**Kick-off: 42U server rack cabinet**

Our data-room and office customers need a floor-standing cabinet for 19-inch servers and network gear. They wheel it in, stand it in a row and refill it for years. We plan 30,000 a year at a works cost of at most 350 euros.

**Fits**
- 42 units to EIA-310, with 9.5 mm square holes for M6 cage nuts (sheet 1.7 to 2.5 mm).
- 600 mm wide, one floor tile, coupled in rows at that pitch. At most 1200 mm deep over handles. Rolls upright through a 2100 mm doorway.
- Distance between front and rear mounting faces adjustable from 300 to 700 mm.
- Two upright power strips, buttons at multiples of 311.15 mm, up to 1555.75 mm apart.
- Cables enter through roof and floor. Plastics at the roof's openings are V-0.

**Loads**
- Gear: 1500 kg standing, 900 kg rolling. Levels on floors 10 mm out. Empty mass at most 140 kg.
- The roof takes 200 N of resting cable.
- Shut doors and side covers hold against a 200 N pull at the grip.

**Use**
- Indoors. The gear's own fans move air front to rear: 5 kW at 15 K rise, under 1 m/s through the door openings.
- No opening in shut doors or sides passes a 12.5 mm ball.
- In a row, the front door opens far enough to draw gear straight out. The rear aisle leaves 500 mm for door swing.
- Doors and side covers lock by key. Door handles turn with at most 50 N.
- Side covers come off without tools, with under 30 N on the release, and weigh at most 12 kg each.
- All exposed metal is bonded to one M6 earth point.

**Means**
We have laser and turret cutting, presses, brakes, roll forming, tube bending, manual and robot welding, wet and powder paint, and assembly lines. Regular suppliers do machining, castings, forgings, extrusions, mouldings, rubber, springs, sintered and cold-headed parts, plating, castors, locks and fasteners.

---

**What the loads come to**

1. **Standing.** 1500 kg of gear plus 125 kg of cabinet is 1625 kg. On a poor floor two feet may carry it all: 813 kg, or 8 kN, each.
2. **Rolling.** 900 + 125 = 1025 kg. Four castors on an uneven floor become three: 342 kg each.
3. **Air.** 5000 W / (1.2 × 1005 × 15) = 0.28 m³/s.

**Getting 1500 kg to the floor**

4. **Castors to roll, feet to stand.** On castors alone, three would carry 542 kg each when standing, more than a 450 kg castor allows. Four M12 feet rated 900 kg take the standing load. From 9 mm up they screw down to the floor and about 12 mm beyond with the nut fully engaged. A 5 mm key turns them from above, through the sill's step.
5. **A welded frame.** Four posts each meet a sill, a header and three side beams: 20 joints. Bolted, at two screws a joint, that is 1.2 million screws a year, and every painted joint needs an earth path. Welding loses flat shipping but gives stiff, bonded corners.
6. **Sills in 3 mm S355.** Swivelled inward, the castors' wheels stand about 106 mm inboard of the posts, so rolling bends the sill by 3350 N × 106 mm = 355 N·m. That is about 125 MPa at the castor holes.
7. **Posts in 1.5 mm S235.** With the rails gathered at one end, a post may take half the gear, 7.4 kN. The section left at the handle's notch is about 199 mm², so the mean stress is 37 MPa.

**Rails that move, yet carry**

8. **Rails on side beams.** Rails fixed to the posts would carry well but give one depth. Instead each rail is clamped to three lipped channels, 100 × 29 × 2 mm in S355, and slides along them when slack. Index holes every 20 mm keep left and right alike.
9. **Pegged clamps.** Two 4 × 6 mm pegs on each sintered nut rest on the beam's lip and pass through the rail, so the weight doesn't rely on friction. Shared over 12 clamps, 14.7 kN gives 1230 N each, or 26 MPa shear in the pegs. Barbs on the nut bite through the beam's paint and earth the rail.
10. **Worst beam.** With the rails together at mid-length, 1230 N × 437 mm = 537 N·m bends the beam. That is about 60 MPa at the latch slot. The offset load adds twist, to be tested.
11. **Rail sheet of 2 mm.** It is about 2.14 mm with paint, inside the cage nuts' range.
12. **Cable channels.** Keyholes at six levels, 311.15 mm apart, take the power strips.

**Doors: air, aisle and neighbours**

13. **Perforation.** Hexagons 10 mm across flats, at 11.6 × 11.7 mm, leave 64% of the field open. The front has 5913 holes × 86.6 mm² = 0.51 m², the rear 0.49 m². Finer holes would multiply the punching and press on the cost.
14. **Two rear leaves.** One full-width leaf would sweep about 580 mm beyond the shut door; the aisle allows 500. Two leaves need about 350 mm with the handle turned out. The price is a lap strip and two lock rods.
15. **Hinge pins 10 mm in from the side.** The opening door's corner sweeps 10.1 mm round the pin, and the neighbour's door starts 12 mm away.
16. **Handle.** A folding zinc lever turns 90 degrees. In front, a ramped cam goes 9.5 mm behind the post and squeezes four bumpers by 1 mm, 80 N in all. The effort is (80 × (tan 20° + 0.2) × 21 + 300 N·mm of washer drag) / 85 mm, about 15 N. At the rear the same handle drives rods into header and sill.

**Covers one person can lift**

17. **Two side panels a side.** One full-height sheet of 1.2 mm would weigh about 16 kg. Half-height panels weigh about 8.6 kg, and all four are alike. A bottom lip sits on the beam and one sprung latch holds the top. The latch is sunk 3.6 mm, so its lock stays within the 600 mm width.
18. **Roof.** 1.2 mm sheet on hat-section stiffeners, held by tabs and two sprung pins.

**Making 30,000 a year**

- Posts, sills, headers, beams, rails, channels, stiles and stiffeners: punched and roll formed from coil. Braking the posts alone would take 20 bends a cabinet. This asks for one section along the length.
- Panels, roof and door caps: blanked, then folded, with relieved corners.
- Door skins: cluster punched on the turret and folded, with solid borders.
- Small brackets and hinge leaves: progressive dies. Cams and baying brackets: blanked.
- Pins and spindles: cold headed. Clamp nuts and stop washers: sintered. Lock rods: bent from bar. Latch springs: coiled from stainless wire.
- Lever: zinc die casting. Dish, latches, cable covers, grommets and badge: moulded.
- Shared parts hold tooling down: one hinge stile serves all doors, one hat section serves panels and roof.
- Welded assemblies are powder coated after welding, with earth points and threads masked.
- Bought: castors, feet, locks, fasteners, plungers, bumpers, bonding leads and earth clips.

**Assembly**

1. Press in the nuts, weld the frame and coat it.
2. Fit earth nut, baying brackets, castors and feet.
3. Hook rails and channels over the beams and tighten their clamps.
4. Hang the side panels and lay the roof.
5. Screw on the hinge leaves, drop the finished doors onto them and plug in their leads.
6. Test earth continuity.

**Check against the brief**

- 42U, EIA-310: met. 1866.9 mm of units between deck and header.
- Width 600 mm: met. Coupling at that pitch: met, the baying brackets span the 20 mm between neighbours' nuts. Depth: met, 1099 mm of 1200 over the lock heads. Doorway: met, 1997 mm of 2100 over the roof's cable covers, on castors.
- Mounting depth: met, 191 to 787 mm with the cable channels in place.
- Power strips: met, the keyholes span 5 × 311.15 = 1555.75 mm.
- Roof and floor cables: met; the base is open between the sills. V-0: met with PC-ABS V0 in the roof. The latch slider and handle dish, away from these openings, are not V-0.
- 1500 kg standing, 900 kg rolling: within the feet's and castors' ratings; the frame is to be tested, and rolling needs the outriggers named below.
- Levelling 10 mm: met, about 12 mm.
- Empty mass: 125 kg by design, to be weighed.
- Roof 200 N: to be tested.
- 200 N pull: to be tested. The rear handle leaf is estimated to give 6 mm at 250 N.
- Air: met, 0.56 m/s against 1 m/s at the rear, the smaller area.
- 12.5 mm ball: met, holes of 10 mm. The larger windows at the hinges lead only into the door's edge, which the stile and post close.
- Drawing gear out: met. At 90 degrees the door clears it by 14 mm.
- Rear swing: met, about 350 mm.
- Key locks: met, one in each door handle and side cover; the handle leaf holds the other rear leaf shut. Handle 50 N: front about 15 N by calculation; both to be tested.
- Side covers: 8.6 kg of the 12 allowed, met. Once unlocked they come off by hand, without tools. The latch spring reaches 12 N; friction is to be tested.
- Bonding: missed in part. Frame, rails, doors, side panels and roof are bonded, their resistance to be tested; the handle levers and lock cylinders, held in plastic, have no bond, and the hinge leaves and baying brackets are screwed on over paint. Toothed washers must go under the leaves' screws, and the brackets must be zinc plated instead of painted, as washers there would foul the opening door. Each lever needs sprung contacts through its spindle to the door, and each lock cylinder a bare seat in its lever or a contact to its panel; the contacts' drag on the handle has to be tested.
- 350 euros: not costed; material, bought parts, coating and labour have to be priced before release.

**Weak spots**

- The holes exceed the 5 mm that safety rules ask of vents, so gear must bring its own enclosure.
- The castors stand inboard of the feet. With the load's centre 1 m up, the cabinet tips sideways at about 10 degrees, so it must be loaded from the bottom. For rolling, removable outriggers must widen its base on both sides; their reach and their fixing to the sills have to be worked out, and they must come off where it enters a row.
- A hard push on the rear doors' meeting edge springs it in, an estimated 20 mm at 250 N. The brief sets no limit for a push, so I have yet to ask the buyer for one; it may call for a deeper lap strip.

I have yet to put the outriggers, the added earth contacts and the brackets' zinc finish into the model below. All three hold up its release.

design.py (build123d, millimetres) builds the pieces and their assembly, and ends with product, the parts list, where each made piece names the folder of its shop programs. Its other words: bodies: what moves as one, the first standing still; joins: how the copies of a body hold; joints: a tree, each at 0 in the pose drawn; stops: copies that meet at the end of a range; loops: pins that close a linkage; followers: pushed along until they touch; springs: their two ends; cables: drawn only; order: each copy with the way it comes from, and how far; show: about six seconds of the product at work; along: threaded on before the wire is fixed; limbs: a latch, tab or flap that bends as part of its piece; carries: the load of its use; yearly: how many are made in a year; spec: the ratings, loads, sizes and flows of such a product. Part 1 of 2:

FILE: design.py
"""42U server cabinet, 600 x 1070 x 1991: welded frame, sliding rails, perforated doors, latched sides."""
from itertools import pairwise
from math import acos, atan2, degrees, hypot, sqrt

from build123d import *
from build123d.topology import SkipClean


# Frame
WIDTH, DEPTH, HEIGHT = 600, 1000, 1991
T, THIN = 1.5, 1.2  # 16 and 18 gauge
BASE_Z, STEP_Z, DECK_Z, STEP_D = 36, 72, 85, 22
SILL_T, SILL_D, BEAM_T = 3, 98, 2
POST_W, POST_LIP, REBATE_D, POST_IN, POST_D = 28, 18, 23, 50, 42
HEADER_H, LEDGE_D = 25, 65
BEAM_H, BEAM_D, BEAM_GAP, INDEX_PITCH = 100, 29, 44, 20
SIDE, JAMB, LIP_X = WIDTH / 2, WIDTH / 2 - POST_W, WIDTH / 2 - BEAM_D
BEAM_PITCH = (HEIGHT - BASE_Z - BEAM_H) / 2
BEAM_Z = [BASE_Z + BEAM_H / 2 + k * BEAM_PITCH for k in range(3)]
POST_HOLE_X, PLUG_Z, JAMB_HOLES = 285, (214, 1010, 1855), [(14, 1902), (14, 1956)]
BAYING_X, BAYING_DZ, STABILISER_X, STABILISER_Z = 290, 481, 129, 52
EARTH_X, EARTH_Z, EARTH_STUD = 261.5, 1860, (-100, 18)
CASTOR_X, CASTOR_Y, CASTOR_BOLTS, CASTOR_PLATE_T, WHEEL_D, TRAIL = 202, 42, 50, 3, 60, 22
FOOT_X, FOOT_Y, FOOT_LIFT, FOOT_PITCH = 281, -9.5, 9, 1.75
BRACKET_T, BRACKET_W, FOOT_NUT_D = 3, 34, 15
# Rails, to EIA-310
U, UNITS, U_Z, U_HOLES, SQUARE, COLUMN_X, PANEL_19 = 44.45, 42, 96, (6.35, 22.225, 38.1), 9.5, 232.55, 482.6
RAIL_T, RAIL_X, RAIL_WEB, RAIL_Z = 2, 225.5, 95.5, (50, 1975)
JOGGLE_X, JOGGLE_D = 27, 8
FRONT_RAIL_Y, REAR_RAIL_Y = 108, 815
WINDOW_L, WINDOW_Z = 130, [1000 + s * (160 + 210 * k) for s in (-1, 1) for k in range(4)]
CLAMP_T, CLAMP_W, CLAMP_TOE, CLAMP_UP, CLAMP_Y = 8, 30, 11, 5, 74  # the bolt stands CLAMP_UP above the beam's lower lip
PEG_W, PEG_H, PEG_OUT, PEG_PITCH, BARB_H, SEAT_W = 4, 6, 6, 23, 0.5, 34
CLAMP_Z, UNHOOK = [z - BEAM_GAP / 2 + CLAMP_UP for z in BEAM_Z], CLAMP_TOE + 1
CHANNEL_Y, CHANNEL_W, CHANNEL_TOP = 884, 128, 1950
KEYHOLE_PITCH, KEYHOLE_Y, KEYHOLE_MIDDLE = 7 * U, 36, 983  # 0U power strips: buttons at multiples of 311.15, up to 1555.75
# Side panels and their latches
GAP = 1.5  # between a panel or the roof and the frame
PANEL_W, PANEL_H, PANEL_D = DEPTH - 2 * POST_LIP - 2, BEAM_PITCH - BEAM_H - GAP, 14
TAB_X, TAB_W, TAB_IN, PANEL_TOP_D = 300, 40, 16, 25
STIFFENER_L, STIFFENER_DROP, HAT_W, HAT_H, HAT_BRIM = 800, 165, 16, 10, 12
LATCH_W, LATCH_Y, LATCH_H, BEZEL_T, LATCH_CUT = 42, -51, 74, 2, (37, 68)
RECESS_D = 3.6  # sinks bezel and lock within the cabinet's width
SLIDER_W, SLIDER_TOP, POCKET_H, WALL = 21.4, -19.5, 14, 2.4
LATCH_D, BOLT_IN, BOLT_BACK, BOLT_UP, LATCH_TRAVEL, PANEL_LOCK_Y = 20, 8, 14.6, 5.5, 7.5, -65
LATCH_SCREWS, SEAT_Y = [(-14.5, -43), (14.5, -43)], -56
SPRING_D, SPRING_WIRE, SPRING_IN, SPRING_FREE = 7, 0.7, 15.2, 22
SLIDER_LOW = SLIDER_TOP - POCKET_H - 2 * WALL
SPRING_L = SLIDER_LOW - SEAT_Y
LOCK_D, LOCK_FLATS, PANEL_LOCK, HANDLE_LOCK = 12, 10.6, (9.5, 12.7), (20, 10)  # barrel length, cam reach
# Roof
ROOF_X, ROOF_Y, ROOF_D = LIP_X - GAP, DEPTH / 2 - POST_D - GAP, 14
ROOF_TAB_X, ROOF_TAB_Z, ROOF_LIP, ROOF_PIN_X, ROOF_PIN_Z, ROOF_PIN_OUT, PLUNGER_L = 90, -14, 10, 165, -11, 7, 21
COVER_HOLE, COVER_AT, COVER_H = (75, 165), (217, (-218, 152)), 6
GROMMET_HOLE, GROMMET_AT = (120, 56), [(-225, 365, 90), (-72, 400, 0), (72, 400, 0), (225, 365, 90)]
ROOF_STIFFENER_X, RIB_L, RIB_Y = 125, 200, (-330, -50, 230)
# Doors, drawn shut, z = 0 at their mid-height
DOOR_Z, DOOR_H, DOOR_X, DOOR_IN, DOOR_OUT, DOOR_OPEN = 1032, 1910, 298, -6, -28, 139
BULGE_Y, BULGE_X, MARGIN_X, BULGE_R = -42, 227, 252, 12
STILE_X, STILE_SLOT, STILE_SLOT_X, CAP_LIP = 257, (18, 117), 278, 18
HINGE_STILE_T, LOCK_STILE_X, LOCK_STILE_D, LOCK_STILE_BRIM, LOCK_STILE_END = 2, 66, 32, 14, 925
STILE_END, LOCK_GAP, BUMPER_X, BUMPER_Z = DOOR_H / 2 + T - CAP_LIP, 122, 284, (158, 918)
MESH_AF, MESH_PITCH, MESH_ROW, MESH_ROWS = 10, 11.6, 11.7, 162
FRONT_MESH, PASSIVE_MESH, ACTIVE_MESH = (0, 37), (-138, 20), (161, 16)  # middle, holes in a long row
MEET_X, LAP_X, REAR_BUMPER_X, REAR_BUMPER_Z = 1.5, 11, 5, (946, -940)
BADGE_Z, BADGE_A, BADGE_B = 43.5 * MESH_ROW, 3 * MESH_PITCH + MESH_AF / 2 - 0.1, 21
LEAD_X, LEAD_Z, TOOTHED_T, LUG_T, LUG_L, LUG_AXIS = 267, 920, 0.6, 1, 21.8, 2.8
LOOP_R, LOOP_DROP = 20, 55  # the slack of a rear lead, below the post's terminal
# Hinges
HINGE_X, HINGE_Y, HINGE_DZ, LEAF_T, KNUCKLE_H, KNUCKLE_D, CURL = 290, -20, 616, 2.5, 44, 6.2, 295
LEAF_HEEL, LEAF_ARM, COLLAR_H = 5, 16, 2.2
FRAME_SCREW_DZ, DOOR_SCREW_X, DOOR_SCREW_DZ, HINGE_WINDOW = 39, 270, 13, 70
PIN_D, PIN_KNURL_D, PIN_KNURL_L, PIN_HEAD = 6, 6.28, 12, (9, 2.5)
PIN_OUT, SHORT_PIN_OUT = 24, 16  # the lower pin enters first
# Swing handles: z out of the door's face, origin on the spindle
FRONT_HANDLE, REAR_HANDLE = (272, 38), (36, (DECK_Z + HEIGHT - HEADER_H) / 2 - DOOR_Z)
DISH_W, DISH_TOP, DISH_END, DISH_CUT, DISH_SCREWS, BACK_PLATE_D = 30, 36, -112, (22.4, 134), (-35, -63), 14
DISH_Y = -FRONT_HANDLE[1]  # the cut-out lies at mid-height, so that the front door can be turned over for the other hand
LEVER_W, LEVER_L, LEVER_HEEL, LEVER_Z, LEVER_LIFT, HANDLE_LOCK_Y = 22.8, 100, 14.5, (5, 20), 32, -87
LEVER_PIN_D, LEVER_PIN_Z, LEVER_BORE, RIVET_GRIP = 4, 10, 4.2, 23
NIB_X, NIB_Y, NIB_Z, NIB_SEAT, FINGER_X = 10.9, -50, 12, 2.8, 12.7
SPINDLE_D, SPINDLE_HEAD_D, SPINDLE_TOP, SPINDLE_SQUARE, HUB_D = 14, 17, 13.5, 9, 20
CAM_T, CAM_Z, CAM_REACH, CAM_W, CAM_R, BUMPER_SQUEEZE = 3, DOOR_OUT - T - 0.1, 21, 17, 5, 1
NOTCH_W, NOTCH_Z = 11.5, (1046, 1081.5)
CRANK, ROD_D, ROD_R, ROD_Y, ROD_L, GUIDE_DZ, GUIDE_T = 12, 8, 12, 17, 941, 903, 2
# What the cabinet holds
UNIT_W, UNIT_D, BEZEL_D, EAR_T, CAGE_LIP = 432, 592, 36, 2, 0.4

UP = (Align.CENTER, Align.CENTER, Align.MIN)
CUT = Mode.SUBTRACT


# ---- Features

def block(xs, ys, zs, mode=Mode.ADD):
    with Locations((sum(xs) / 2, sum(ys) / 2, sum(zs) / 2)):
        Box(*(abs(b - a) for a, b in (xs, ys, zs)), mode=mode)


def fold(plane, t, points, start, end, wide={}):
    """A folded strip with one face along the points and its metal to their left; bends have radius t, or wide[corner]."""
    face = [Vector(p) for p in points]
    runs = [(b - a).normalized() for a, b in pairwise(face)]
    left = [Vector(-run.Y, run.X) for run in runs]
    back = [p + (a + b) * t / (1 + a.dot(b)) for p, a, b in zip(face, left[:1] + left, left + left[-1:])]
    with BuildSketch(plane.offset(start)) as section:
        Polygon(*face, *back[::-1], align=None)
        for k, (a, b) in enumerate(pairwise(runs), 1):
            outer, inner = (face[k], back[k]) if a.cross(b).Z > 0 else (back[k], face[k])
            fillet(section.vertices().sort_by_distance(inner)[0], wide.get(k, t))
            fillet(section.vertices().sort_by_distance(outer)[0], wide.get(k, t) + t)
    extrude(section.sketch, end - start, plane.z_dir)


def outlines(plane, size, places, r):
    """Circles of a diameter, or rectangles of a length and width with corner radius r."""
    with BuildSketch(plane) as sketch, Locations(*places):
        if not isinstance(size, tuple):
            Circle(size / 2)
        elif 2 * r == min(size):
            SlotOverall(max(size), min(size), rotation=90 * (size[1] > size[0]))
        elif r:
            RectangleRounded(*size, r)
        else:
            Rectangle(*size)
    return sketch.sketch


def punch(plane, size, *places, r=0, deep=3):
    extrude(outlines(plane.offset(-deep), size, places, r), 2 * deep, mode=CUT)


def pad(z, height, size, *places, r=0, draft=0, mode=Mode.ADD):
    for face in outlines(Plane.XY.offset(z), size, places or [(0, 0)], r).faces():
        extrude(face, height, taper=draft, mode=mode)


def hexagon(z, height, flats, mode=Mode.ADD):
    with BuildSketch(Plane.XY.offset(z)) as sketch:
        RegularPolygon(flats / 2, 6, major_radius=False)
    extrude(sketch.sketch, height, mode=mode)


def turned(*profile):
    with BuildPart() as part:
        with BuildSketch(Plane.XZ):
            Polygon(*profile, align=None)
        revolve(axis=Axis.Z)
    return part.part


def row(count, pitch, middle=0):
    return [middle + (k - (count - 1) / 2) * pitch for k in range(count)]


def at_x(x):
    return Plane.YZ.offset(x)


def at_y(y):
    return Plane.XZ.offset(-y)


def at_z(z):
    return Plane.XY.offset(z)


# ---- Frame

HINGE_NUTS = [(POST_HOLE_X, DOOR_Z + z + dz) for z in row(2, 2 * HINGE_DZ) for dz in row(2, 2 * FRAME_SCREW_DZ)]
BAYING_NUTS = [(BAYING_X, z) for z in row(2, 2 * BAYING_DZ, DOOR_Z)]


def make_right_post():
    nuts, earth = [(x - SIDE, z) for x, z in HINGE_NUTS + BAYING_NUTS], (EARTH_X - SIDE, EARTH_Z)
    with BuildPart() as post:
        fold(Plane.XY, T, [(-BEAM_T, POST_D), (-POST_IN, POST_D), (-POST_IN, REBATE_D), (-POST_W, REBATE_D), (-POST_W, 0), (0, 0), (0, POST_LIP)], DECK_Z, HEIGHT)
        block((-T, 0), (2 * T + 1, POST_LIP), (BASE_Z, DECK_Z))  # the outer lip runs on down the sill's end
        punch(at_y(0), 6.4, *nuts)  # M5 clinch nuts
        punch(at_y(REBATE_D), 6.4, earth)
        punch(at_y(POST_D), 11, *nuts, earth)  # for the punch that presses them in
        punch(at_y(0), 10, *[(POST_HOLE_X - SIDE, z) for z in PLUG_Z])
        punch(at_x(-POST_W), 3, *JAMB_HOLES)
        block((-POST_W, NOTCH_W - POST_W), (0, REBATE_D - 6), NOTCH_Z, CUT)  # the door's cam enters here
    return post.part


def make_left_post():
    return make_right_post().mirror(Plane.YZ)


def make_baying_bracket():
    """Stowed upright behind the door; swung across, it takes a second screw in the next cabinet's post."""
    reach = WIDTH - 2 * BAYING_X
    with BuildPart() as bracket:
        pad(0, T, (11, reach + 14), (0, -reach / 2), r=3)
        punch(Plane.XY, 5.5, (0, 0))
        punch(Plane.XY, (5.5, 7.5), (0, -reach), r=2.75)
    return bracket.part


def rod_slot(z):
    punch(at_z(z), (16, 24), (REAR_HANDLE[0], ROD_Y - ROD_D / 2 - 0.3 + 12), r=1)


def make_header():
    with BuildPart() as header:
        fold(Plane.YZ, T, [(POST_D, 7 - HEADER_H), (POST_D, 0), (0, 0), (0, -HEADER_H), (LEDGE_D, -HEADER_H)], -JAMB, JAMB)
        for s in (-1, 1):
            block((s * (SIDE - POST_IN), s * JAMB), (REBATE_D - T, LEDGE_D), (-HEADER_H, 0), CUT)
        punch(at_y(0), 5, (-164, -10), (164, -10))
        punch(at_y(0), 4, (58, -15), (112, -15))
        punch(at_y(POST_D), 8, *[(x, ROOF_PIN_Z) for x in row(2, 2 * ROOF_PIN_X)])  # the roof's pins
        punch(at_y(POST_D), (TAB_W + 1, 3), *[(x, ROOF_TAB_Z + 1.5) for x in row(2, 2 * ROOF_TAB_X)], r=0.5)  # the roof's tabs
        rod_slot(-HEADER_H)
    return header.part


CASTOR_HOLES = [(x, y) for x in row(2, CASTOR_BOLTS) for y in row(2, CASTOR_BOLTS)]


def make_sill():
    with BuildPart() as sill:
        fold(Plane.YZ, SILL_T, [(SILL_D, BASE_Z + 8), (SILL_D, DECK_Z), (0, DECK_Z), (0, STEP_Z), (-STEP_D, STEP_Z), (-STEP_D, BASE_Z)], BEAM_T - SIDE, SIDE - BEAM_T)
        for s in (-1, 1):
            block((s * LIP_X, s * SIDE), (POST_D, SILL_D), (BASE_Z, BEAM_Z[0] - BEAM_GAP / 2 + 0.5), CUT)  # runs over the bottom beam's lip to its web
            punch(at_z(DECK_Z), 8.7, *[(s * CASTOR_X + x, CASTOR_Y + y) for x, y in CASTOR_HOLES], deep=4)  # M6 clinch nuts
            punch(at_y(-STEP_D), 8.7, (s * STABILISER_X, STABILISER_Z), deep=4)
            punch(at_z(STEP_Z), 6.8, (s * FOOT_X, FOOT_Y), deep=4)  # a 5 mm key turns the foot from above
        punch(at_z(DECK_Z), 6, EARTH_STUD)
        rod_slot(DECK_Z)
    return sill.part


def make_door_stop():
    """Stands on the rear sill, below the lowest unit, and takes the lower bumper."""
    with BuildPart() as stop:
        fold(Plane.YZ, T, [(0, U_Z - DECK_Z), (0, 0), (24, 0)], -15, 15)
    return stop.part


def make_foot_bracket():
    """Closes the sill's end and stands on the flange of the foot's nut."""
    x, top, front = BRACKET_W / 2, DECK_Z - SILL_T, SILL_T - STEP_D
    with BuildPart() as bracket:
        fold(Plane.XZ, BRACKET_T, [(-x, top), (-x, BASE_Z), (x, BASE_Z), (x, top)], -POST_D, -front)
        block((-x, x), (front, 2 * SILL_T + 1), (STEP_Z - SILL_T, top), CUT)
        fillet(bracket.edges().filter_by(Axis.X).filter_by_position(Axis.Z, STEP_Z - SILL_T, top), 3)
        punch(at_z(BASE_Z), FOOT_NUT_D + 0.2, (0, FOOT_Y))
    return bracket.part


def make_side_beam():
    """Lipped channel: the web is the band outside, the clamp nuts slide on the lower lip."""
    z, gap, half = BEAM_H / 2, BEAM_GAP / 2, DEPTH / 2 - POST_D
    with BuildPart() as beam:
        fold(Plane.XZ, BEAM_T, [(-BEAM_D, -gap), (-BEAM_D, -z), (0, -z), (0, z), (-BEAM_D, z), (-BEAM_D, gap)], -half, half)
        block((-BEAM_T, 0), (POST_LIP - DEPTH / 2, DEPTH / 2 - POST_LIP), (2 * BEAM_T - z, z - 2 * BEAM_T))
        punch(at_x(-BEAM_D), 4, *[(y, 35) for y in row(45, INDEX_PITCH)])
        punch(at_z(z), (5, TAB_W + 6), *[(-TAB_IN, y) for y in row(2, 2 * TAB_X)], r=0.5)  # panel tabs
        punch(at_z(-z), (11, SLIDER_W + 6), (0.4 - RECESS_D - BOLT_IN - 5.5, 0), r=0.5)  # latch bolt
    return beam.part


# ---- Rails

FLANGE_Z = (U_Z - 2, U_Z + UNITS * U + 2)


def clamp_seats(y, t):
    """Holes for the bolts and pegs of the three clamps; the lowest are in a tab."""
    block((-t, 0), row(2, SEAT_W, y), (RAIL_Z[0], FLANGE_Z[0]))
    punch(at_x(0), 9, *[(y, z) for z in CLAMP_Z])
    punch(at_x(0), (PEG_W + 0.6, PEG_H + 0.6), *[(peg, z - CLAMP_UP + PEG_H / 2) for z in CLAMP_Z for peg in row(2, PEG_PITCH, y)])


def make_right_rail():
    """The joggle stiffens the column of cage nuts where it runs past the windows."""
    with BuildPart() as rail:
        fold(Plane.XY, RAIL_T, [(RAIL_X - LIP_X, 0), (-JOGGLE_X, 0), (-JOGGLE_X, JOGGLE_D), (0, JOGGLE_D), (0, RAIL_WEB), (-14, RAIL_WEB)], *FLANGE_Z)
        block((-RAIL_T, 0), (JOGGLE_D + 3 * RAIL_T, RAIL_WEB - 3 * RAIL_T), (FLANGE_Z[1], RAIL_Z[1]))  # bears on the top beam's upper lip
        punch(at_x(0), (22, WINDOW_L), *[(JOGGLE_D + 21, z) for z in WINDOW_Z], r=2)
        punch(at_y(JOGGLE_D), (13, WINDOW_L), *[(-14.5, z) for z in WINDOW_Z], r=2)
        clamp_seats(CLAMP_Y, RAIL_T)
        punch(at_x(0), 7, *[(70, z) for z in row(UNITS, U, sum(FLANGE_Z) / 2) if abs(z - CLAMP_Z[1]) > 15])
        punch(at_y(0), (SQUARE, SQUARE), *[(COLUMN_X - LIP_X, U_Z + u * U + z) for u in range(UNITS) for z in U_HOLES])  # EIA-310 cage nut holes
    return rail.part


def make_left_rail():
    return make_right_rail().mirror(Plane.YZ)


def make_cable_channel():
    y, levels = CHANNEL_W / 2, row(6, KEYHOLE_PITCH, KEYHOLE_MIDDLE)
    keyholes = [(side, z) for z in levels for side in row(2, 2 * KEYHOLE_Y)]
    with BuildPart() as channel:
        fold(Plane.XY, T, [(-15, -y), (0, -y), (0, y), (-15, y)], FLANGE_Z[0], CHANNEL_TOP)
        punch(at_x(0), (60, 120), *[(0, z + 90) for z in levels], r=8)
        punch(at_x(0), (30, 44), *[(0, z - 60) for z in levels], r=5)
        punch(at_x(0), 14, *keyholes)
        punch(at_x(0), (7, 22), *[(side, z - 11) for side, z in keyholes], r=3.5)
        punch(at_x(0), 7, *[(side, hole) for z in levels for side in (-50, 50) for hole in row(7, U, z + 1.5 * U)])
        clamp_seats(0, T)
    return channel.part


def clamp_blank():
    """A strap clamp: its barbed toe bites through the coat of the beam's lower lip and earths the rail, on which its heel bears.
    Two pegs rest on the lip and pass through the rail, so that it can't turn or slip off when slack."""
    toe, shoulder, heel, top = -CLAMP_UP - CLAMP_TOE, -CLAMP_UP, 6, 12
    barbs = [(y + dy, z) for y in (toe + 6, toe + 2) for dy, z in ((0.7, -BARB_H), (0.2, 0), (-0.2, 0), (-0.7, -BARB_H))]
    with BuildPart() as blank:
        with BuildSketch(Plane.YZ):
            Polygon((toe, -CLAMP_T), (top, -CLAMP_T), (top, BEAM_T), (heel, BEAM_T), (heel - 0.1, BEAM_T - 0.4), (shoulder + 0.2, BEAM_T - 0.4), (shoulder, -BARB_H), *barbs, (toe, -BARB_H), align=None)
        extrude(amount=CLAMP_W / 2, both=True)
        fillet([edge for edge in blank.edges().filter_by(Axis.Z) if edge.length > CLAMP_T / 2], 1)
        pad(-BARB_H, PEG_OUT + BARB_H, (PEG_W, PEG_H), *[(x, shoulder + PEG_H / 2) for x in row(2, PEG_PITCH)], r=0.6)
    return blank.part


def make_clamp_nut():
    with BuildPart() as nut:
        add(clamp_blank())
        Hole(4)  # M8
    return nut.part


# ---- Side panels: x along, y up from the top edge, z out of the face

def panel_blank():
    x, inner = PANEL_W / 2, DEPTH / 2 - POST_D - 2
    with BuildPart() as panel:
        fold(Plane.XZ, THIN, [(x, -PANEL_D), (x, 0), (-x, 0), (-x, -PANEL_D)], 2 * THIN, PANEL_H - 2 * THIN)
        fold(Plane.YZ, THIN, [(0, -PANEL_TOP_D), (0, 0), (-PANEL_H, 0), (-PANEL_H, 2 * THIN - TAB_IN)], -inner, inner)
        for tab in row(2, 2 * TAB_X):
            fold(Plane.YZ, THIN, [(-PANEL_H, -6), (-PANEL_H, THIN - TAB_IN), (-PANEL_H - 8, THIN - TAB_IN)], tab - TAB_W / 2, tab + TAB_W / 2)
        punch(at_z(0), LATCH_CUT, (0, LATCH_Y), r=2)
        block(row(2, SLIDER_W + 4), (-THIN, 0), (1 - RECESS_D - BOLT_IN, -RECESS_D - BOLT_BACK - 0.4), CUT)  # its inner edge backs the bolt
    return panel.part


RECESS, RECESS_R = (LATCH_W + 2, LATCH_H + 2), 5


def make_side_panel():
    with BuildPart() as panel:
        add(panel_blank())
        for z, mode in ((-THIN, Mode.ADD), (0, CUT)):  # the latch's recess is embossed
            loft([outlines(at_z(z - RECESS_D + rise), tuple(size + 2 * rise for size in RECESS), [(0, LATCH_Y)], RECESS_R + rise).face() for rise in (0, RECESS_D)], mode=mode)
        punch(at_z(-RECESS_D), LATCH_CUT, (0, LATCH_Y), r=2)
    return panel.part

def hat(length):
    x = HAT_W / 2
    with BuildPart() as part:
        fold(Plane.YZ, THIN, [(x + HAT_BRIM, 0), (x - THIN, 0), (x - THIN, THIN - HAT_H), (THIN - x, THIN - HAT_H), (THIN - x, 0), (-x - HAT_BRIM, 0)], -length / 2, length / 2)
    return part.part


def make_stiffener():
    return hat(STIFFENER_L)


def lock_hole(y, z):
    with BuildSketch(at_z(z)) as hole, Locations((0, y)):
        Circle(LOCK_D / 2 + 0.1)
        Rectangle(LOCK_FLATS + 0.2, 2 * LOCK_D, mode=Mode.INTERSECT)
    extrude(hole.sketch, 3, both=True, mode=CUT)


def make_latch_body():
    guide, rib = SLIDER_W / 2 + 0.3, 1.6
    with BuildPart() as body:
        pad(0, BEZEL_T, (LATCH_W, LATCH_H), (0, LATCH_Y), r=4, draft=2)
        pad(0, -3, (LATCH_CUT[0] - 0.4, LATCH_CUT[1] - 0.4), (0, LATCH_Y), r=2)  # spigot in the panel
        pad(0, -3, (LATCH_CUT[0] - 4, LATCH_CUT[1] - 4), (0, LATCH_Y), mode=CUT)
        pad(0, 0.5 - BOLT_IN, (2 * guide + 1, rib), (0, SLIDER_TOP + rib / 2), draft=0.5)  # the slider's stops
        pad(0, -3, (2 * guide - 4, rib), (0, SLIDER_LOW - 2 * LATCH_TRAVEL - rib / 2))
        pad(0, -LATCH_D, (rib, 31), *[(x, SLIDER_TOP + rib - 15.5) for x in row(2, 2 * guide + rib)], draft=0.5)
        pad(0, -LATCH_D, 7, *LATCH_SCREWS, draft=0.5)
        pad(-LATCH_D, LATCH_D - 1, 2.9, *LATCH_SCREWS, draft=0.5, mode=CUT)
        punch(at_z(BEZEL_T), (SLIDER_W - 2, POCKET_H + LATCH_TRAVEL), (0, SLIDER_TOP - WALL - (POCKET_H + LATCH_TRAVEL) / 2), r=2, deep=BEZEL_T)
        lock_hole(PANEL_LOCK_Y, 0)
    return body.part


def make_latch_slider():
    """Finger pocket, ramped bolt, and a tail that the lock's cam blocks."""
    low, tail, toe = SLIDER_LOW, PANEL_LOCK_Y + PANEL_LOCK[1] + 0.8, -2.5
    front, spine, back = -0.3, -BOLT_IN, 0.3 - LATCH_D
    with BuildPart() as slider:
        with BuildSketch(Plane.YZ):
            Polygon((BOLT_UP, spine), (BOLT_UP, spine - 1.6), (0.5, -BOLT_BACK), (toe, -BOLT_BACK), (toe, WALL - BOLT_BACK), (0, WALL - BOLT_BACK), (0, spine - WALL), (tail, spine - WALL), (tail, spine), align=None)
            for top in (SLIDER_TOP, low + WALL):
                Polygon((top, front), (top, back), (top - WALL, back), (top - WALL, front), align=None)
            Polygon((low, front), (low, front - WALL), (low - LATCH_TRAVEL, front - WALL), (low - LATCH_TRAVEL, front), align=None)
        extrude(amount=SLIDER_W / 2, both=True, taper=0.5)
        block((-1, 1), (low - 4, low + 1), row(2, 4.6, -SPRING_IN))  # centres the spring
    return slider.part


def make_latch_clamp():
    """Draws the latch against the panel, backs the slider and seats the spring."""
    x, z = LATCH_W / 2 - 0.5, -LATCH_D - THIN
    with BuildPart() as clamp:
        fold(Plane.XZ, THIN, [(-x, -THIN), (-x, z), (x, z), (x, -THIN)], 16, -SEAT_Y - 4)
        fold(Plane.YZ, THIN, [(SEAT_Y - THIN, -BOLT_IN - WALL - 0.8), (SEAT_Y - THIN, z), (SEAT_Y + 6, z)], -6, 6)
        punch(at_z(z), 3.9, *LATCH_SCREWS)
    return clamp.part


def make_latch_spring():
    return turned((SPRING_D / 2 - SPRING_WIRE, 0), (SPRING_D / 2, 0), (SPRING_D / 2, SPRING_L), (SPRING_D / 2 - SPRING_WIRE, SPRING_L))


# ---- Roof

def make_roof():
    x, y, low = SIDE - POST_IN - 2, ROOF_Y - 2 * THIN, T - HEADER_H
    with BuildPart() as roof:
        fold(Plane.XZ, THIN, [(ROOF_X, -ROOF_D), (ROOF_X, 0), (-ROOF_X, 0), (-ROOF_X, -ROOF_D)], -y, y)
        fold(Plane.YZ, THIN, [(ROOF_Y, low), (ROOF_Y, 0), (-ROOF_Y, 0), (-ROOF_Y, ROOF_TAB_Z + 3 * THIN)], -x, x)
        for tab in row(2, 2 * ROOF_TAB_X):
            fold(Plane.YZ, THIN, [(-ROOF_Y, -4), (-ROOF_Y, ROOF_TAB_Z + THIN), (-ROOF_Y - ROOF_LIP, ROOF_TAB_Z + THIN)], tab - TAB_W / 2, tab + TAB_W / 2)
        punch(at_z(0), COVER_HOLE, *[(side, along) for side in row(2, 2 * COVER_AT[0]) for along in COVER_AT[1]], r=5)
        punch(at_z(0), GROMMET_HOLE, *[Location(place, turn) for *place, turn in GROMMET_AT], r=5)
        punch(at_y(ROOF_Y), 9.5, *[(pin, ROOF_PIN_Z) for pin in row(2, 2 * ROOF_PIN_X)])
    return roof.part


def make_roof_rib():
    return hat(RIB_L)


HOOK_BARB, HOOK_PLAY, HOOK_RAMP, LID_T = 0.5, 0.3, 0.7, 2  # the play takes the sheet's coat
COVER_HOOKS, GROMMET_HOOKS = ([(Rot(Z=90 * k) * Pos(hole[k % 2] / 2 - 0.1, 0), 8, -THIN - HOOK_PLAY - ramp) for k in range(4)]  # place, width, z of the barb
                              for hole, ramp in ((COVER_HOLE, HOOK_RAMP), (GROMMET_HOLE, 0)))
BADGE_HOOKS = [(Rot(Z=turn) * Pos(BADGE_A, 0), 5, -T - HOOK_PLAY) for turn in (0, 180)]


def hook_room(place, width, catch):
    """The room from a barb up through the lid, by which the mould forms the barb."""
    with BuildPart() as room:
        pad(catch, COVER_H + 4, (2.2, width + 1), (1.05, 0), draft=-3)
    return place * room.part


def snap_hooks(hooks, ramped=False):
    """Arms that hang from a lid and catch under a sheet at z = 0. Ramped barbs let a hand push the lid out again."""
    for place, width, catch in hooks:
        tip = HOOK_BARB + 0.1
        with BuildSketch(Plane.XZ) as profile:
            Polygon((-1.8, COVER_H), (tip, COVER_H), (tip, catch - 0.4), (-0.3, catch - 2.6), (-1, catch - 2.6), align=None)
        extrude(place * profile.sketch, width / 2, both=True)
        add(hook_room(place, width, catch), mode=CUT)
        if ramped:
            with BuildSketch(Plane.XZ) as ramp:
                Polygon((tip, catch), (-0.4, catch + 2 * HOOK_RAMP), (-0.4, catch), align=None)
            extrude(place * ramp.sketch, width / 2, both=True)


def lid(size, middle=0):
    pad(COVER_H - LID_T, LID_T, size, (middle, 0), r=8, draft=2)
    pad(COVER_H - LID_T, LID_T - COVER_H, size, (middle, 0), r=8, draft=1)
    pad(0, COVER_H - LID_T, (size[0] - 3, size[1] - 3), (middle, 0), r=6.5, draft=1, mode=CUT)


def make_cable_cover():
    with BuildPart() as cover:
        lid((126, COVER_HOLE[1] + 20), 12)
        punch(at_z(COVER_H), (16, 10), *[(-22, y) for y in row(7, 22)], r=2)
        punch(at_z(COVER_H), (8, 10), *[(26, y) for y in row(7, 22)], r=2)
        snap_hooks(COVER_HOOKS, ramped=True)
    return cover.part


def grommet_opening():
    with BuildPart() as opening:
        pad(-4, COVER_H + 4, (GROMMET_HOLE[0] - 10.4, GROMMET_HOLE[1] - 10.4), r=4.3, draft=1)
    return opening.part


def make_roof_grommet():
    length, width = GROMMET_HOLE
    with BuildPart() as grommet:
        lid((length + 16, width + 16))
        pad(COVER_H - LID_T, -8, (length - 7, width - 7), r=6, draft=1)  # keeps cables off the cut edge
        add(grommet_opening(), mode=CUT)
        snap_hooks(GROMMET_HOOKS)
    return grommet.part


# ---- Doors

def mesh_rows(field):
    """(z, [x of each hole]) for the staggered rows of a perforated field."""
    middle, count = field
    return [(z, row(count - k % 2, MESH_PITCH, middle)) for k, z in enumerate(row(MESH_ROWS, MESH_ROW))]


def perforated(blank, field, y, t):
    """The blank with its field of hexagons: a long and a short row, patterned up the door."""
    (middle, count), rows, strips = field, mesh_rows(field), []
    width = count * MESH_PITCH
    for _, holes in rows[:2]:
        with BuildPart() as strip:
            with BuildSketch(at_y(y)):
                with Locations((middle, 0)):
                    Rectangle(width, MESH_ROW)
                with Locations(*[(x, 0) for x in holes]):
                    RegularPolygon(MESH_AF / 2, 6, major_radius=False, rotation=30, mode=CUT)
            extrude(amount=-t)
        strips.append(strip.part)
    with BuildPart() as border:
        add(blank)
        punch(at_y(y), (width, MESH_ROWS * MESH_ROW), (middle, 0))
    with SkipClean():
        return border.part.fuse(*[Pos(Z=z) * strips[k % 2] for k, (z, _) in enumerate(rows)], glue=True)


def hinge_windows(hand, t):
    for z in row(2, 2 * HINGE_DZ):
        block((hand * DOOR_X, hand * (DOOR_X - 2 * t - 0.6)), (DOOR_OUT, DOOR_IN), (z - HINGE_WINDOW, z + HINGE_WINDOW), CUT)


def handle_cut(x, z):
    punch(at_y(DOOR_OUT), DISH_CUT, (x, z + DISH_Y), r=DISH_CUT[0] / 2)


FRONT_SECTION = [(-DOOR_X, DOOR_OUT), (-MARGIN_X, DOOR_OUT), (-BULGE_X, BULGE_Y), (BULGE_X, BULGE_Y), (MARGIN_X, DOOR_OUT), (DOOR_X, DOOR_OUT)]


def front_blank():
    with BuildPart() as skin:
        fold(Plane.XY, T, [(-DOOR_X, DOOR_IN - HINGE_STILE_T), *FRONT_SECTION, (DOOR_X, DOOR_IN - T)], -DOOR_H / 2, DOOR_H / 2, dict.fromkeys((2, 3, 4, 5), BULGE_R))
        hinge_windows(-1, T)
        handle_cut(*FRONT_HANDLE)
    return skin.part


def make_front_skin():
    return perforated(front_blank(), FRONT_MESH, BULGE_Y, T)


def rear_pan(points, xs):
    z = DOOR_H / 2
    fold(Plane.XY, THIN, points, 2 * THIN - z, z - 2 * THIN)
    fold(Plane.YZ, THIN, [(DOOR_IN - 2, z), (DOOR_OUT, z), (DOOR_OUT, -z), (DOOR_IN - 2, -z)], xs[0] + 3 * THIN, xs[1] - 3 * THIN)


def passive_blank():
    with BuildPart() as skin:
        rear_pan([(-DOOR_X, DOOR_IN - HINGE_STILE_T), (-DOOR_X, DOOR_OUT), (-MEET_X, DOOR_OUT), (-MEET_X, DOOR_IN - 2 * THIN)], (-DOOR_X, -MEET_X))
        hinge_windows(-1, THIN)
    return skin.part


def make_passive_skin():
    return perforated(passive_blank(), PASSIVE_MESH, DOOR_OUT, THIN)


def make_lap_strip():
    """Spot welded inside the passive leaf's edge, which it stiffens; the handle leaf shuts on it, and the rod cam passes beside it."""
    x, z = -MEET_X - THIN, DOOR_H / 2 - 2 * THIN
    with BuildPart() as strip:
        fold(Plane.XY, THIN, [(x, DOOR_OUT + 4), (x, DOOR_IN - THIN), (LAP_X, DOOR_IN - THIN)], -z, z)
    return strip.part


def active_blank():
    with BuildPart() as skin:
        rear_pan([(MEET_X, DOOR_IN - THIN), (MEET_X, DOOR_OUT), (DOOR_X, DOOR_OUT), (DOOR_X, DOOR_IN - HINGE_STILE_T)], (MEET_X, DOOR_X))
        hinge_windows(1, THIN)
        handle_cut(*REAR_HANDLE)
    return skin.part


def make_active_skin():
    return perforated(active_blank(), ACTIVE_MESH, DOOR_OUT, THIN)


def make_lock_stile():
    """A Z section, spot welded beside the rear handle: it carries a pull on the handle to the two rods."""
    x, y, brim = LOCK_STILE_X, DOOR_OUT + THIN, LOCK_STILE_BRIM
    with BuildPart() as part:
        fold(Plane.XY, T, [(x - brim, y), (x, y), (x, y + LOCK_STILE_D), (x + brim, y + LOCK_STILE_D)], -LOCK_STILE_END, LOCK_STILE_END)
    return part.part


def stile(t, start, end, slots):
    fold(Plane.XY, t, [(-STILE_X, DOOR_OUT + T), (-STILE_X, DOOR_IN), (-DOOR_X, DOOR_IN)], start, end)
    punch(at_y(DOOR_IN), STILE_SLOT, *[(-STILE_SLOT_X, z) for z in slots], r=STILE_SLOT[0] / 2)


def make_hinge_stile():
    """Alike at both ends, so that it serves either hand."""
    with BuildPart() as part:
        stile(HINGE_STILE_T, -STILE_END, STILE_END, row(5, 402))
        for z in row(2, 2 * HINGE_DZ):
            punch(at_y(DOOR_IN), (34, 2 * HINGE_WINDOW), (-DOOR_X, z))
            punch(at_y(DOOR_IN), (66, KNUCKLE_H + 3), (-DOOR_X, z))
            punch(at_y(DOOR_IN), 5.5, *[(-DOOR_SCREW_X, hole) for s in (-1, 1) for hole in row(2, 2 * DOOR_SCREW_DZ, z + s * KNUCKLE_H)])
        punch(at_y(DOOR_IN), 6.4, (-LEAD_X, -LEAD_Z), (-LEAD_X, LEAD_Z))
    return part.part


def make_lower_stile():
    with BuildPart() as part:
        stile(T, LOCK_GAP, STILE_END, row(3, 264, 536))
        punch(at_y(DOOR_IN), (8, 8), *[(-BUMPER_X, z) for z in BUMPER_Z])
    return part.part


def make_upper_stile():
    return make_lower_stile().mirror(Plane.YZ)


def make_door_cap():
    with BuildPart() as cap:
        with BuildSketch() as plate:
            Polygon((-DOOR_X, DOOR_IN - 3 * T), *FRONT_SECTION, (DOOR_X, DOOR_IN - 3 * T), align=None)
            fillet(plate.vertices().filter_by_position(Axis.Y, BULGE_Y, DOOR_OUT).filter_by_position(Axis.X, -MARGIN_X, MARGIN_X), BULGE_R)
        extrude(amount=T)
        fold(Plane.YZ, T, [(DOOR_IN, T - CAP_LIP), (DOOR_IN, T), (DOOR_IN - 4 * T, T)], 2 * T - DOOR_X, DOOR_X - 2 * T)
        punch(at_y(DOOR_IN), (2 * MARGIN_X, 8), (0, T - CAP_LIP), r=3)
        punch(at_y(DOOR_IN), (16, 3), *[(x, -6.5) for x in row(7, 75)], r=1.5)
    return cap.part


def make_badge():
    with BuildPart() as badge:
        with BuildSketch(at_z(COVER_H - LID_T)):
            Ellipse(BADGE_A, BADGE_B)
        extrude(amount=LID_T)
        pad(COVER_H - LID_T, LID_T - COVER_H, (62, 26), r=13, draft=1)  # stands it off the mesh
        pad(0, COVER_H - LID_T, (59.6, 23.6), r=11.8, draft=1, mode=CUT)
        snap_hooks(BADGE_HOOKS)
    return badge.part


# ---- Hinges: origin on the pin

LEAF_FACE = -HINGE_Y - LEAF_T
POST_CORNER = (2 * T - HINGE_Y, SIDE - 2 * T - HINGE_X)  # centre of its bend
WIDEST = round(90 + degrees(atan2(*POST_CORNER) + acos((HINGE_Y - DOOR_OUT + 2 * T) / hypot(*POST_CORNER))), 1)  # the door lies on that corner from top to bottom


def knuckle(start):
    with BuildSketch(Plane.XZ.rotated((0, 0, start))) as section, Locations((KNUCKLE_D / 2 + LEAF_T / 2, 0)):
        Rectangle(LEAF_T, KNUCKLE_H)
    revolve(section.sketch, -Axis.Z, CURL)


def make_frame_leaf():
    """Its arm stands under and over the stile's edges, so that a shut door can't be lifted off."""
    out, toe = -KNUCKLE_D / 2 - LEAF_T, LEAF_ARM - 2 * LEAF_T - 0.5
    with BuildPart() as leaf:
        extrude(outlines(at_y(-HINGE_Y), (toe + LEAF_HEEL, 2 * FRAME_SCREW_DZ + 18), [((toe - LEAF_HEEL) / 2, 0)], 3), LEAF_T)
        fold(Plane.XY, LEAF_T, [(0, out), (LEAF_ARM, out), (LEAF_ARM, -HINGE_Y), (0, -HINGE_Y)], -KNUCKLE_H / 2, KNUCKLE_H / 2)
        knuckle(-90)
        punch(at_y(-HINGE_Y), 5.5, *[(HINGE_X - POST_HOLE_X, hole) for hole in row(2, 2 * FRAME_SCREW_DZ)])
    return leaf.part


def make_door_leaf():
    y, holes = DOOR_IN - HINGE_STILE_T - HINGE_Y, [(HINGE_X - DOOR_SCREW_X, z) for z in row(2, 2 * DOOR_SCREW_DZ)]
    with BuildPart() as leaf:
        fold(Plane.XY, LEAF_T, [(28, y), (KNUCKLE_D / 2, y), (KNUCKLE_D / 2, 0)], -KNUCKLE_H / 2, KNUCKLE_H / 2)
        knuckle(0)
        extrude(outlines(at_y(y), 5 + LEAF_T, holes, 0), LEAF_T + COLLAR_H)  # collars
        punch(at_y(y), 5, *holes, deep=6)  # M5
    return leaf.part


def pin_profile(out):
    tip, (head, high) = -KNUCKLE_H - out, PIN_HEAD
    return [(0, tip), (PIN_D / 2 - 1, tip), (PIN_D / 2, tip + 3), (PIN_D / 2, -PIN_KNURL_L - 0.5), (PIN_KNURL_D / 2, -PIN_KNURL_L),
            (PIN_KNURL_D / 2, 0), (head / 2, 0), (head / 2, high - 0.5), (head / 2 - 0.5, high), (0, high)]


def make_hinge_pin():
    return turned(*pin_profile(PIN_OUT))


def make_short_hinge_pin():
    return turned(*pin_profile(SHORT_PIN_OUT))


# ---- Swing handle

DISH_T, TROUGH_D, BOSS_END, SHIM_T, WAVE_H = 2.5, 11, -16, 0.5, 0.8
STOP_L, STOP_W, STOP_T, STOP_HUB_D, STOP_Z = 38, 15, 4, 17, BOSS_END - SHIM_T - WAVE_H
WEDGE_Y, WEDGE_X, BACK_PLATE_T = -STOP_W / sqrt(2) - 0.1, 10, 2
RAMP_H, RAMP_ANGLE = 2, 20


def dish_bore():
    with BuildPart() as bore:
        pad(BOSS_END, DISH_T - BOSS_END, SPINDLE_D + 0.8, draft=0.5)
    return bore.part


def wedge_core():
    with BuildPart() as core:
        with BuildSketch(at_z(STOP_Z)) as section:
            Polygon((0, WEDGE_Y - 3), (-7, WEDGE_Y - WEDGE_X), (7, WEDGE_Y - WEDGE_X), align=None)
            fillet(section.vertices(), 1)
        extrude(amount=DISH_T - STOP_Z, taper=-0.5)
    return core.part


def nib_room(s):
    """The room under a nib, by which the mould forms it."""
    with BuildPart() as room:
        pad(NIB_Z, -NIB_Z - TROUGH_D, (1.4, 6.6), (s * (NIB_X + 0.4), NIB_Y), draft=-1)
    return room.part


def snap_finger(s):
    """Its nib clicks into a hole in the folded lever's side."""
    pad(DISH_T, NIB_Z + 3 - DISH_T, (1.8, 6), (s * FINGER_X, NIB_Y), draft=1)
    add(nib_room(s), mode=CUT)
    with Locations(Pos(s * NIB_X, NIB_Y, NIB_Z) * Rot(Y=90 * s)):
        Cone(0.6, 2.6, 1.2, align=UP)


def make_handle_dish():
    w, length = DISH_CUT[0] - 0.4, DISH_CUT[1] - 0.4
    middle = (0, DISH_Y)
    with BuildPart() as dish:
        pad(0, DISH_T, (DISH_W, DISH_TOP - DISH_END), (0, (DISH_TOP + DISH_END) / 2), r=8, draft=2)
        for s in (-1, 1):  # cheeks keep the folded lever from turning, and leave its tip free to be gripped; it lies on two rests
            pad(0, 14, (2.6, 22), *[(s * (LEVER_W / 2 + 1.7), y) for y in row(2, 33, NIB_Y)], r=1, draft=1)
            pad(0, LEVER_Z[0], (3, 2.4), (s * (LEVER_W / 2 - 0.7), -72))
        pad(0, -TROUGH_D, (w, length), middle, r=w / 2, draft=0.5)  # locates it in the door and stiffens it
        pad(0, -TROUGH_D, (w - 4.4, length - 4.4), middle, r=w / 2 - 2.2, draft=-0.5, mode=CUT)
        pad(0, BOSS_END, w - 0.4, draft=0.5)
        with BuildSketch(at_z(STOP_Z - STOP_T + 0.3)):  # the stop washer's bar meets one face or the other
            foot = WEDGE_Y - WEDGE_X
            Polygon((0, WEDGE_Y), (-WEDGE_X, foot), (-WEDGE_X, foot - 2), (WEDGE_X, foot - 2), (WEDGE_X, foot), align=None)
        extrude(amount=STOP_T - STOP_Z, taper=-0.5)
        add([dish_bore(), wedge_core()], mode=CUT)
        pad(0, 0.5 - BACK_PLATE_D, 8, *[(0, y) for y in DISH_SCREWS], draft=0.5)  # short, so that the back plate always grips the door
        pad(0.5 - BACK_PLATE_D, BACK_PLATE_D - 0.5, 3.1, *[(0, y) for y in DISH_SCREWS], draft=0.5, mode=CUT)
        punch(at_z(0), (LOCK_D + 1, 23), (0, HANDLE_LOCK_Y + 2), r=4)  # the lock's cam passes lengthwise and catches crosswise
        pad(0, -TROUGH_D, (8, 15), (w / 2 - 2, HANDLE_LOCK_Y + 2.5), draft=-0.5, mode=CUT)
        for s in (-1, 1):
            snap_finger(s)
    return dish.part


def lever_hollow():
    with BuildPart() as hollow:
        pad(LEVER_Z[0], LEVER_Z[1] - LEVER_Z[0] - 2.5, (LEVER_W - 4.6, LEVER_L + LEVER_HEEL - 4.6), (0, (LEVER_HEEL - LEVER_L) / 2), r=6, draft=2.2)
        fillet(hollow.edges().group_by(Axis.Z)[-1], 0.8)
        with Locations(Pos(Z=LEVER_PIN_Z) * Rot(X=LEVER_LIFT) * Pos(0, 10, DISH_T - LEVER_PIN_Z)):  # the heel lands flat on the dish
            Box(2 * LEVER_W, 20, 10, align=(Align.CENTER, Align.CENTER, Align.MAX))
    return hollow.part


def lever_casting():
    with BuildPart() as lever:
        pad(LEVER_Z[0], LEVER_Z[1] - LEVER_Z[0], (LEVER_W, LEVER_L + LEVER_HEEL), (0, (LEVER_HEEL - LEVER_L) / 2), r=1, draft=1)
        fillet(lever.edges().group_by(Axis.Z)[-1], 0.6)
        add(lever_hollow(), mode=CUT)
        lock_hole(HANDLE_LOCK_Y, LEVER_Z[1])
    return lever.part


def make_handle_lever():
    with BuildPart() as lever:
        add(lever_casting())
        punch(Plane.YZ, LEVER_BORE, (0, LEVER_PIN_Z), deep=LEVER_W)
        punch(Plane.YZ, NIB_SEAT, (NIB_Y, NIB_Z), deep=LEVER_W)
    return lever.part

SHOULDER_Z, SPINDLE_END, SPINDLE_TAP = STOP_Z, CAM_Z - CAM_T + 0.5, 14


def make_spindle():
    with BuildPart() as spindle:
        pad(DISH_T, SPINDLE_TOP - DISH_T, SPINDLE_HEAD_D)
        chamfer(spindle.edges().sort_by(Axis.Z)[-1], 1)
        pad(DISH_T, SHOULDER_Z - DISH_T, SPINDLE_D)
        pad(SHOULDER_Z, SPINDLE_END - SHOULDER_Z, (SPINDLE_SQUARE, SPINDLE_SQUARE))
        pad(SPINDLE_END, SPINDLE_TAP, 4.2, mode=CUT)
        pad(SPINDLE_END, SPINDLE_TAP - 3, 5, mode=CUT)  # M5
        punch(Plane.YZ, LEVER_PIN_D, (0, LEVER_PIN_Z), deep=SPINDLE_HEAD_D)
    return spindle.part


def square_hole():
    punch(Plane.XY, (SPINDLE_SQUARE + 0.3, SPINDLE_SQUARE + 0.3), (0, 0), deep=-CAM_Z)


def make_stop_washer():
    """Its bar ends the turn both ways; its hub spaces the cam."""
    with BuildPart() as washer:
        pad(STOP_Z, -STOP_T, HUB_D)
        pad(STOP_Z, -STOP_T, (STOP_L, STOP_W), Rot(Z=45), r=2)
        pad(STOP_Z, CAM_Z - STOP_Z, STOP_HUB_D)
        square_hole()
    return washer.part


def door_cam_blank():
    """A plain tongue, no wider than the stop washer's hub, so that it enters the post's notch freely."""
    tail = CAM_W / 2
    with BuildPart() as blank:
        pad(0, -CAM_T, (CAM_REACH + tail, CAM_W), ((CAM_REACH - tail) / 2, 0), r=CAM_R)
        square_hole()
    return blank.part


RAMPS = [Pos(CAM_REACH - CAM_R, s * (CAM_W / 2 - CAM_R), -RAMP_H) * Rot(Z=45 * s) * Pos(X=CAM_R) for s in (1, -1)]


def make_door_cam():
    """A ramp on each corner, for either hand, draws the door onto its bumpers."""
    with BuildPart() as cam:
        add(door_cam_blank())
        with Locations(*[ramp * Rot(Y=RAMP_ANGLE) for ramp in RAMPS]):
            Box(20, 40, 5, align=UP, mode=CUT)
    return cam.part


def make_rod_cam():
    with BuildPart() as cam:
        pad(0, -CAM_T, (2 * hypot(CRANK, CRANK) + 18, 18), Rot(Z=45), r=9)
        punch(Plane.XY, ROD_D + 0.3, (CRANK, CRANK), (-CRANK, -CRANK))
        square_hole()
    return cam.part


def make_back_plate():
    x, z = DISH_W / 2 - 0.5, -BACK_PLATE_D - BACK_PLATE_T
    with BuildPart() as plate:
        fold(Plane.XZ, BACK_PLATE_T, [(-x, -T), (-x, z), (x, z), (x, -T)], 24, 72)
        punch(at_z(z), 3.9, *[(0, y) for y in DISH_SCREWS])
    return plate.part


ROD_BACK, ROD_HOOK, ROD_CHAMFER = DOOR_OUT - ROD_Y, 21, 2.5


def make_lock_rod():
    """Origin where its hook leaves the long run's line."""
    with BuildPart() as rod:
        with BuildLine():
            FilletPolyline((0, ROD_L, 0), (0, 0, 0), (0, 0, ROD_HOOK), radius=ROD_R)
        with BuildSketch(at_z(ROD_HOOK)):
            Circle(ROD_D / 2)
        sweep()
        chamfer([rod.edges().sort_by(axis)[-1] for axis in (Axis.Y, Axis.Z)], ROD_CHAMFER)
    return rod.part


def make_rod_guide():
    with BuildPart() as guide:
        fold(Plane.YZ, GUIDE_T, [(-22, 0), (0, 0), (0, ROD_BACK - 10)][::-1], -12, 12)
        fillet(guide.edges().filter_by(Axis.Y).group_by(Axis.Z)[0], 5)
        punch(at_y(0), ROD_D + 0.6, (0, ROD_BACK + THIN))
    return guide.part


# ---- Bought parts

def screw(d, length, head, height, top):
    tip = d / 2 - 0.6
    with BuildPart() as part:
        add(turned((0, -length), (tip, -length), (d / 2, 0.6 - length), (d / 2, 0), (head / 2, 0), (head / 2, 0.4 * height), (top / 2, height), (0, height)))
        for size in ((0.55 * top, 0.18 * d), (0.18 * d, 0.55 * top)):
            pad(height, -height / 2, size, mode=CUT)
    return part.part


def make_tapping_screw():
    return turned((0, -13), (0.35, -13), (1.75, -10.2), (1.75, 0), (3.3, 0), (3.3, 1.7), (2.25, 2.9), (0, 2.9))


def flange_bolt(d, length, flats, flange, height):
    with BuildPart() as bolt:
        add(turned((0, -length), (d / 2 - 0.6, -length), (d / 2, 0.6 - length), (d / 2, 0), (flange / 2, 0), (flange / 2, 1), (flats / 2 - 0.2, 2), (0, 2)))
        hexagon(1, height - 1, flats)
    return bolt.part


def clinch_nut(d, shank, body, height):
    return turned((d / 2, -0.9), (shank / 2, -0.9), (shank / 2, 0), (body / 2, 0), (body / 2, height), (d / 2, height))


CASTOR_H = DECK_Z - SILL_T
AXLE = Pos(TRAIL, 0, WHEEL_D / 2 - CASTOR_H) * Rot(X=90)


def make_castor_plate():
    with BuildPart() as plate:
        pad(0, -CASTOR_PLATE_T, (66, 66), r=7)
        pad(0, -8, 46)
        pad(0, -14, 12)  # king pin
        pad(-14, -2, 18)
        punch(Plane.XY, 6.6, *CASTOR_HOLES)
    return plate.part


def make_castor_fork():
    with BuildPart() as fork:
        with BuildSketch(Plane.XZ):
            with Locations((TRAIL, AXLE.position.Z)):
                Circle(9)
            with Locations((0, -14)):
                Rectangle(44, 6)
            make_hull()
        extrude(amount=17.5, both=True)
        block((-40, 60), (-14.5, 14.5), (-13.9, -CASTOR_H), CUT)
        pad(-8.1, -3, 46)
        punch(at_z(-11), 12.2, (0, 0))
        with Locations(AXLE):
            Cylinder(4, 35)
    return fork.part


def make_castor_wheel():
    r = WHEEL_D / 2
    return turned((4.1, -14.3), (10, -14.3), (12, -11), (r - 8, -11), (r - 7, -14), (r - 2, -14), (r, -11), (r, 11), (r - 2, 14), (r - 7, 14), (r - 8, 11), (12, 11), (10, 14.3), (4.1, 14.3))


def make_foot():
    with BuildPart() as foot:
        add(turned((0, 0), (12, 0), (14, 2), (14, 12), (12, 14), (6, 14), (6, 57), (5, 58), (0, 58)))
        hexagon(14, 6, 14)
        hexagon(52, 6, 5, CUT)
    return foot.part


def lock_barrel(length):
    with BuildPart() as barrel:
        pad(0, -length, LOCK_D)
        block((-LOCK_FLATS / 2, LOCK_FLATS / 2), (-LOCK_D, LOCK_D), (-length, 0), Mode.INTERSECT)
        pad(0, 1.5, 15, draft=20)
        Hole(4.05)
    return barrel.part


def lock_plug(length):
    with BuildPart() as plug:
        pad(1.5, -length - 1.8, 8)
        pad(1.5, -8, (1.4, 5.5), mode=CUT)  # keyway
    return plug.part


def lock_cam(length, reach):
    with BuildPart() as cam:
        pad(-length - 0.3, -2, (reach + 5, 8), (reach / 2 - 2.5, 0), r=4)
        pad(-length - 2.3, -1.5, 6)
    return cam.part


def make_plunger_pin():
    tip = -ROOF_PIN_OUT - THIN
    return turned((0, tip), (2.4, tip), (3, tip + 0.6), (3, PLUNGER_L), (6.5, PLUNGER_L), (6.5, PLUNGER_L + 9), (0, PLUNGER_L + 9))


def make_bumper():
    with BuildPart() as bumper:
        pad(0, BUMPER_SQUEEZE - DOOR_IN, (16, 16), r=2, draft=8)
        pad(0, -T, (8, 8))
        pad(-T, -3, (9.4, 9.4), draft=25)
    return bumper.part


def make_ring_terminal():
    with BuildPart() as terminal:
        pad(0, LUG_T, 9.5)
        block((0, 10), (-2.5, 2.5), (0, LUG_T))
        extrude(outlines(at_x(LUG_L), 6.7, [(0, LUG_AXIS)], 0), -13.5)
        punch(Plane.XY, 5.3, (0, 0))
    return terminal.part


def make_earth_clip():
    """Grips a flange's edge; its leaf, free at the tip, presses on a masked spot of the frame."""
    t, hump = 0.3, GAP + 0.3
    with BuildPart() as clip:
        block((-9, 9), (-THIN - t, t), (-t, 9))
        block((-9, 9), (-THIN, 0), (0, 9), CUT)
        block((-6, 6), (0, t), (0, 9), CUT)
        with BuildSketch(Plane.YZ):
            Polygon((0, 0), (t, 0), (hump, 10), (hump - t, 11.5), (hump - 2 * t, 11.5), (hump - t, 10), align=None)
        extrude(amount=5, both=True)
    return clip.part


def spindle_ring(bore, height):
    return turned((bore / 2, 0), (HUB_D / 2, 0), (HUB_D / 2, height), (bore / 2, height))


def make_wave_washer():
    """Drags on the spindle with about 300 N mm, so that the handle stays where it is turned."""
    return spindle_ring(SPINDLE_D + 0.5, WAVE_H)
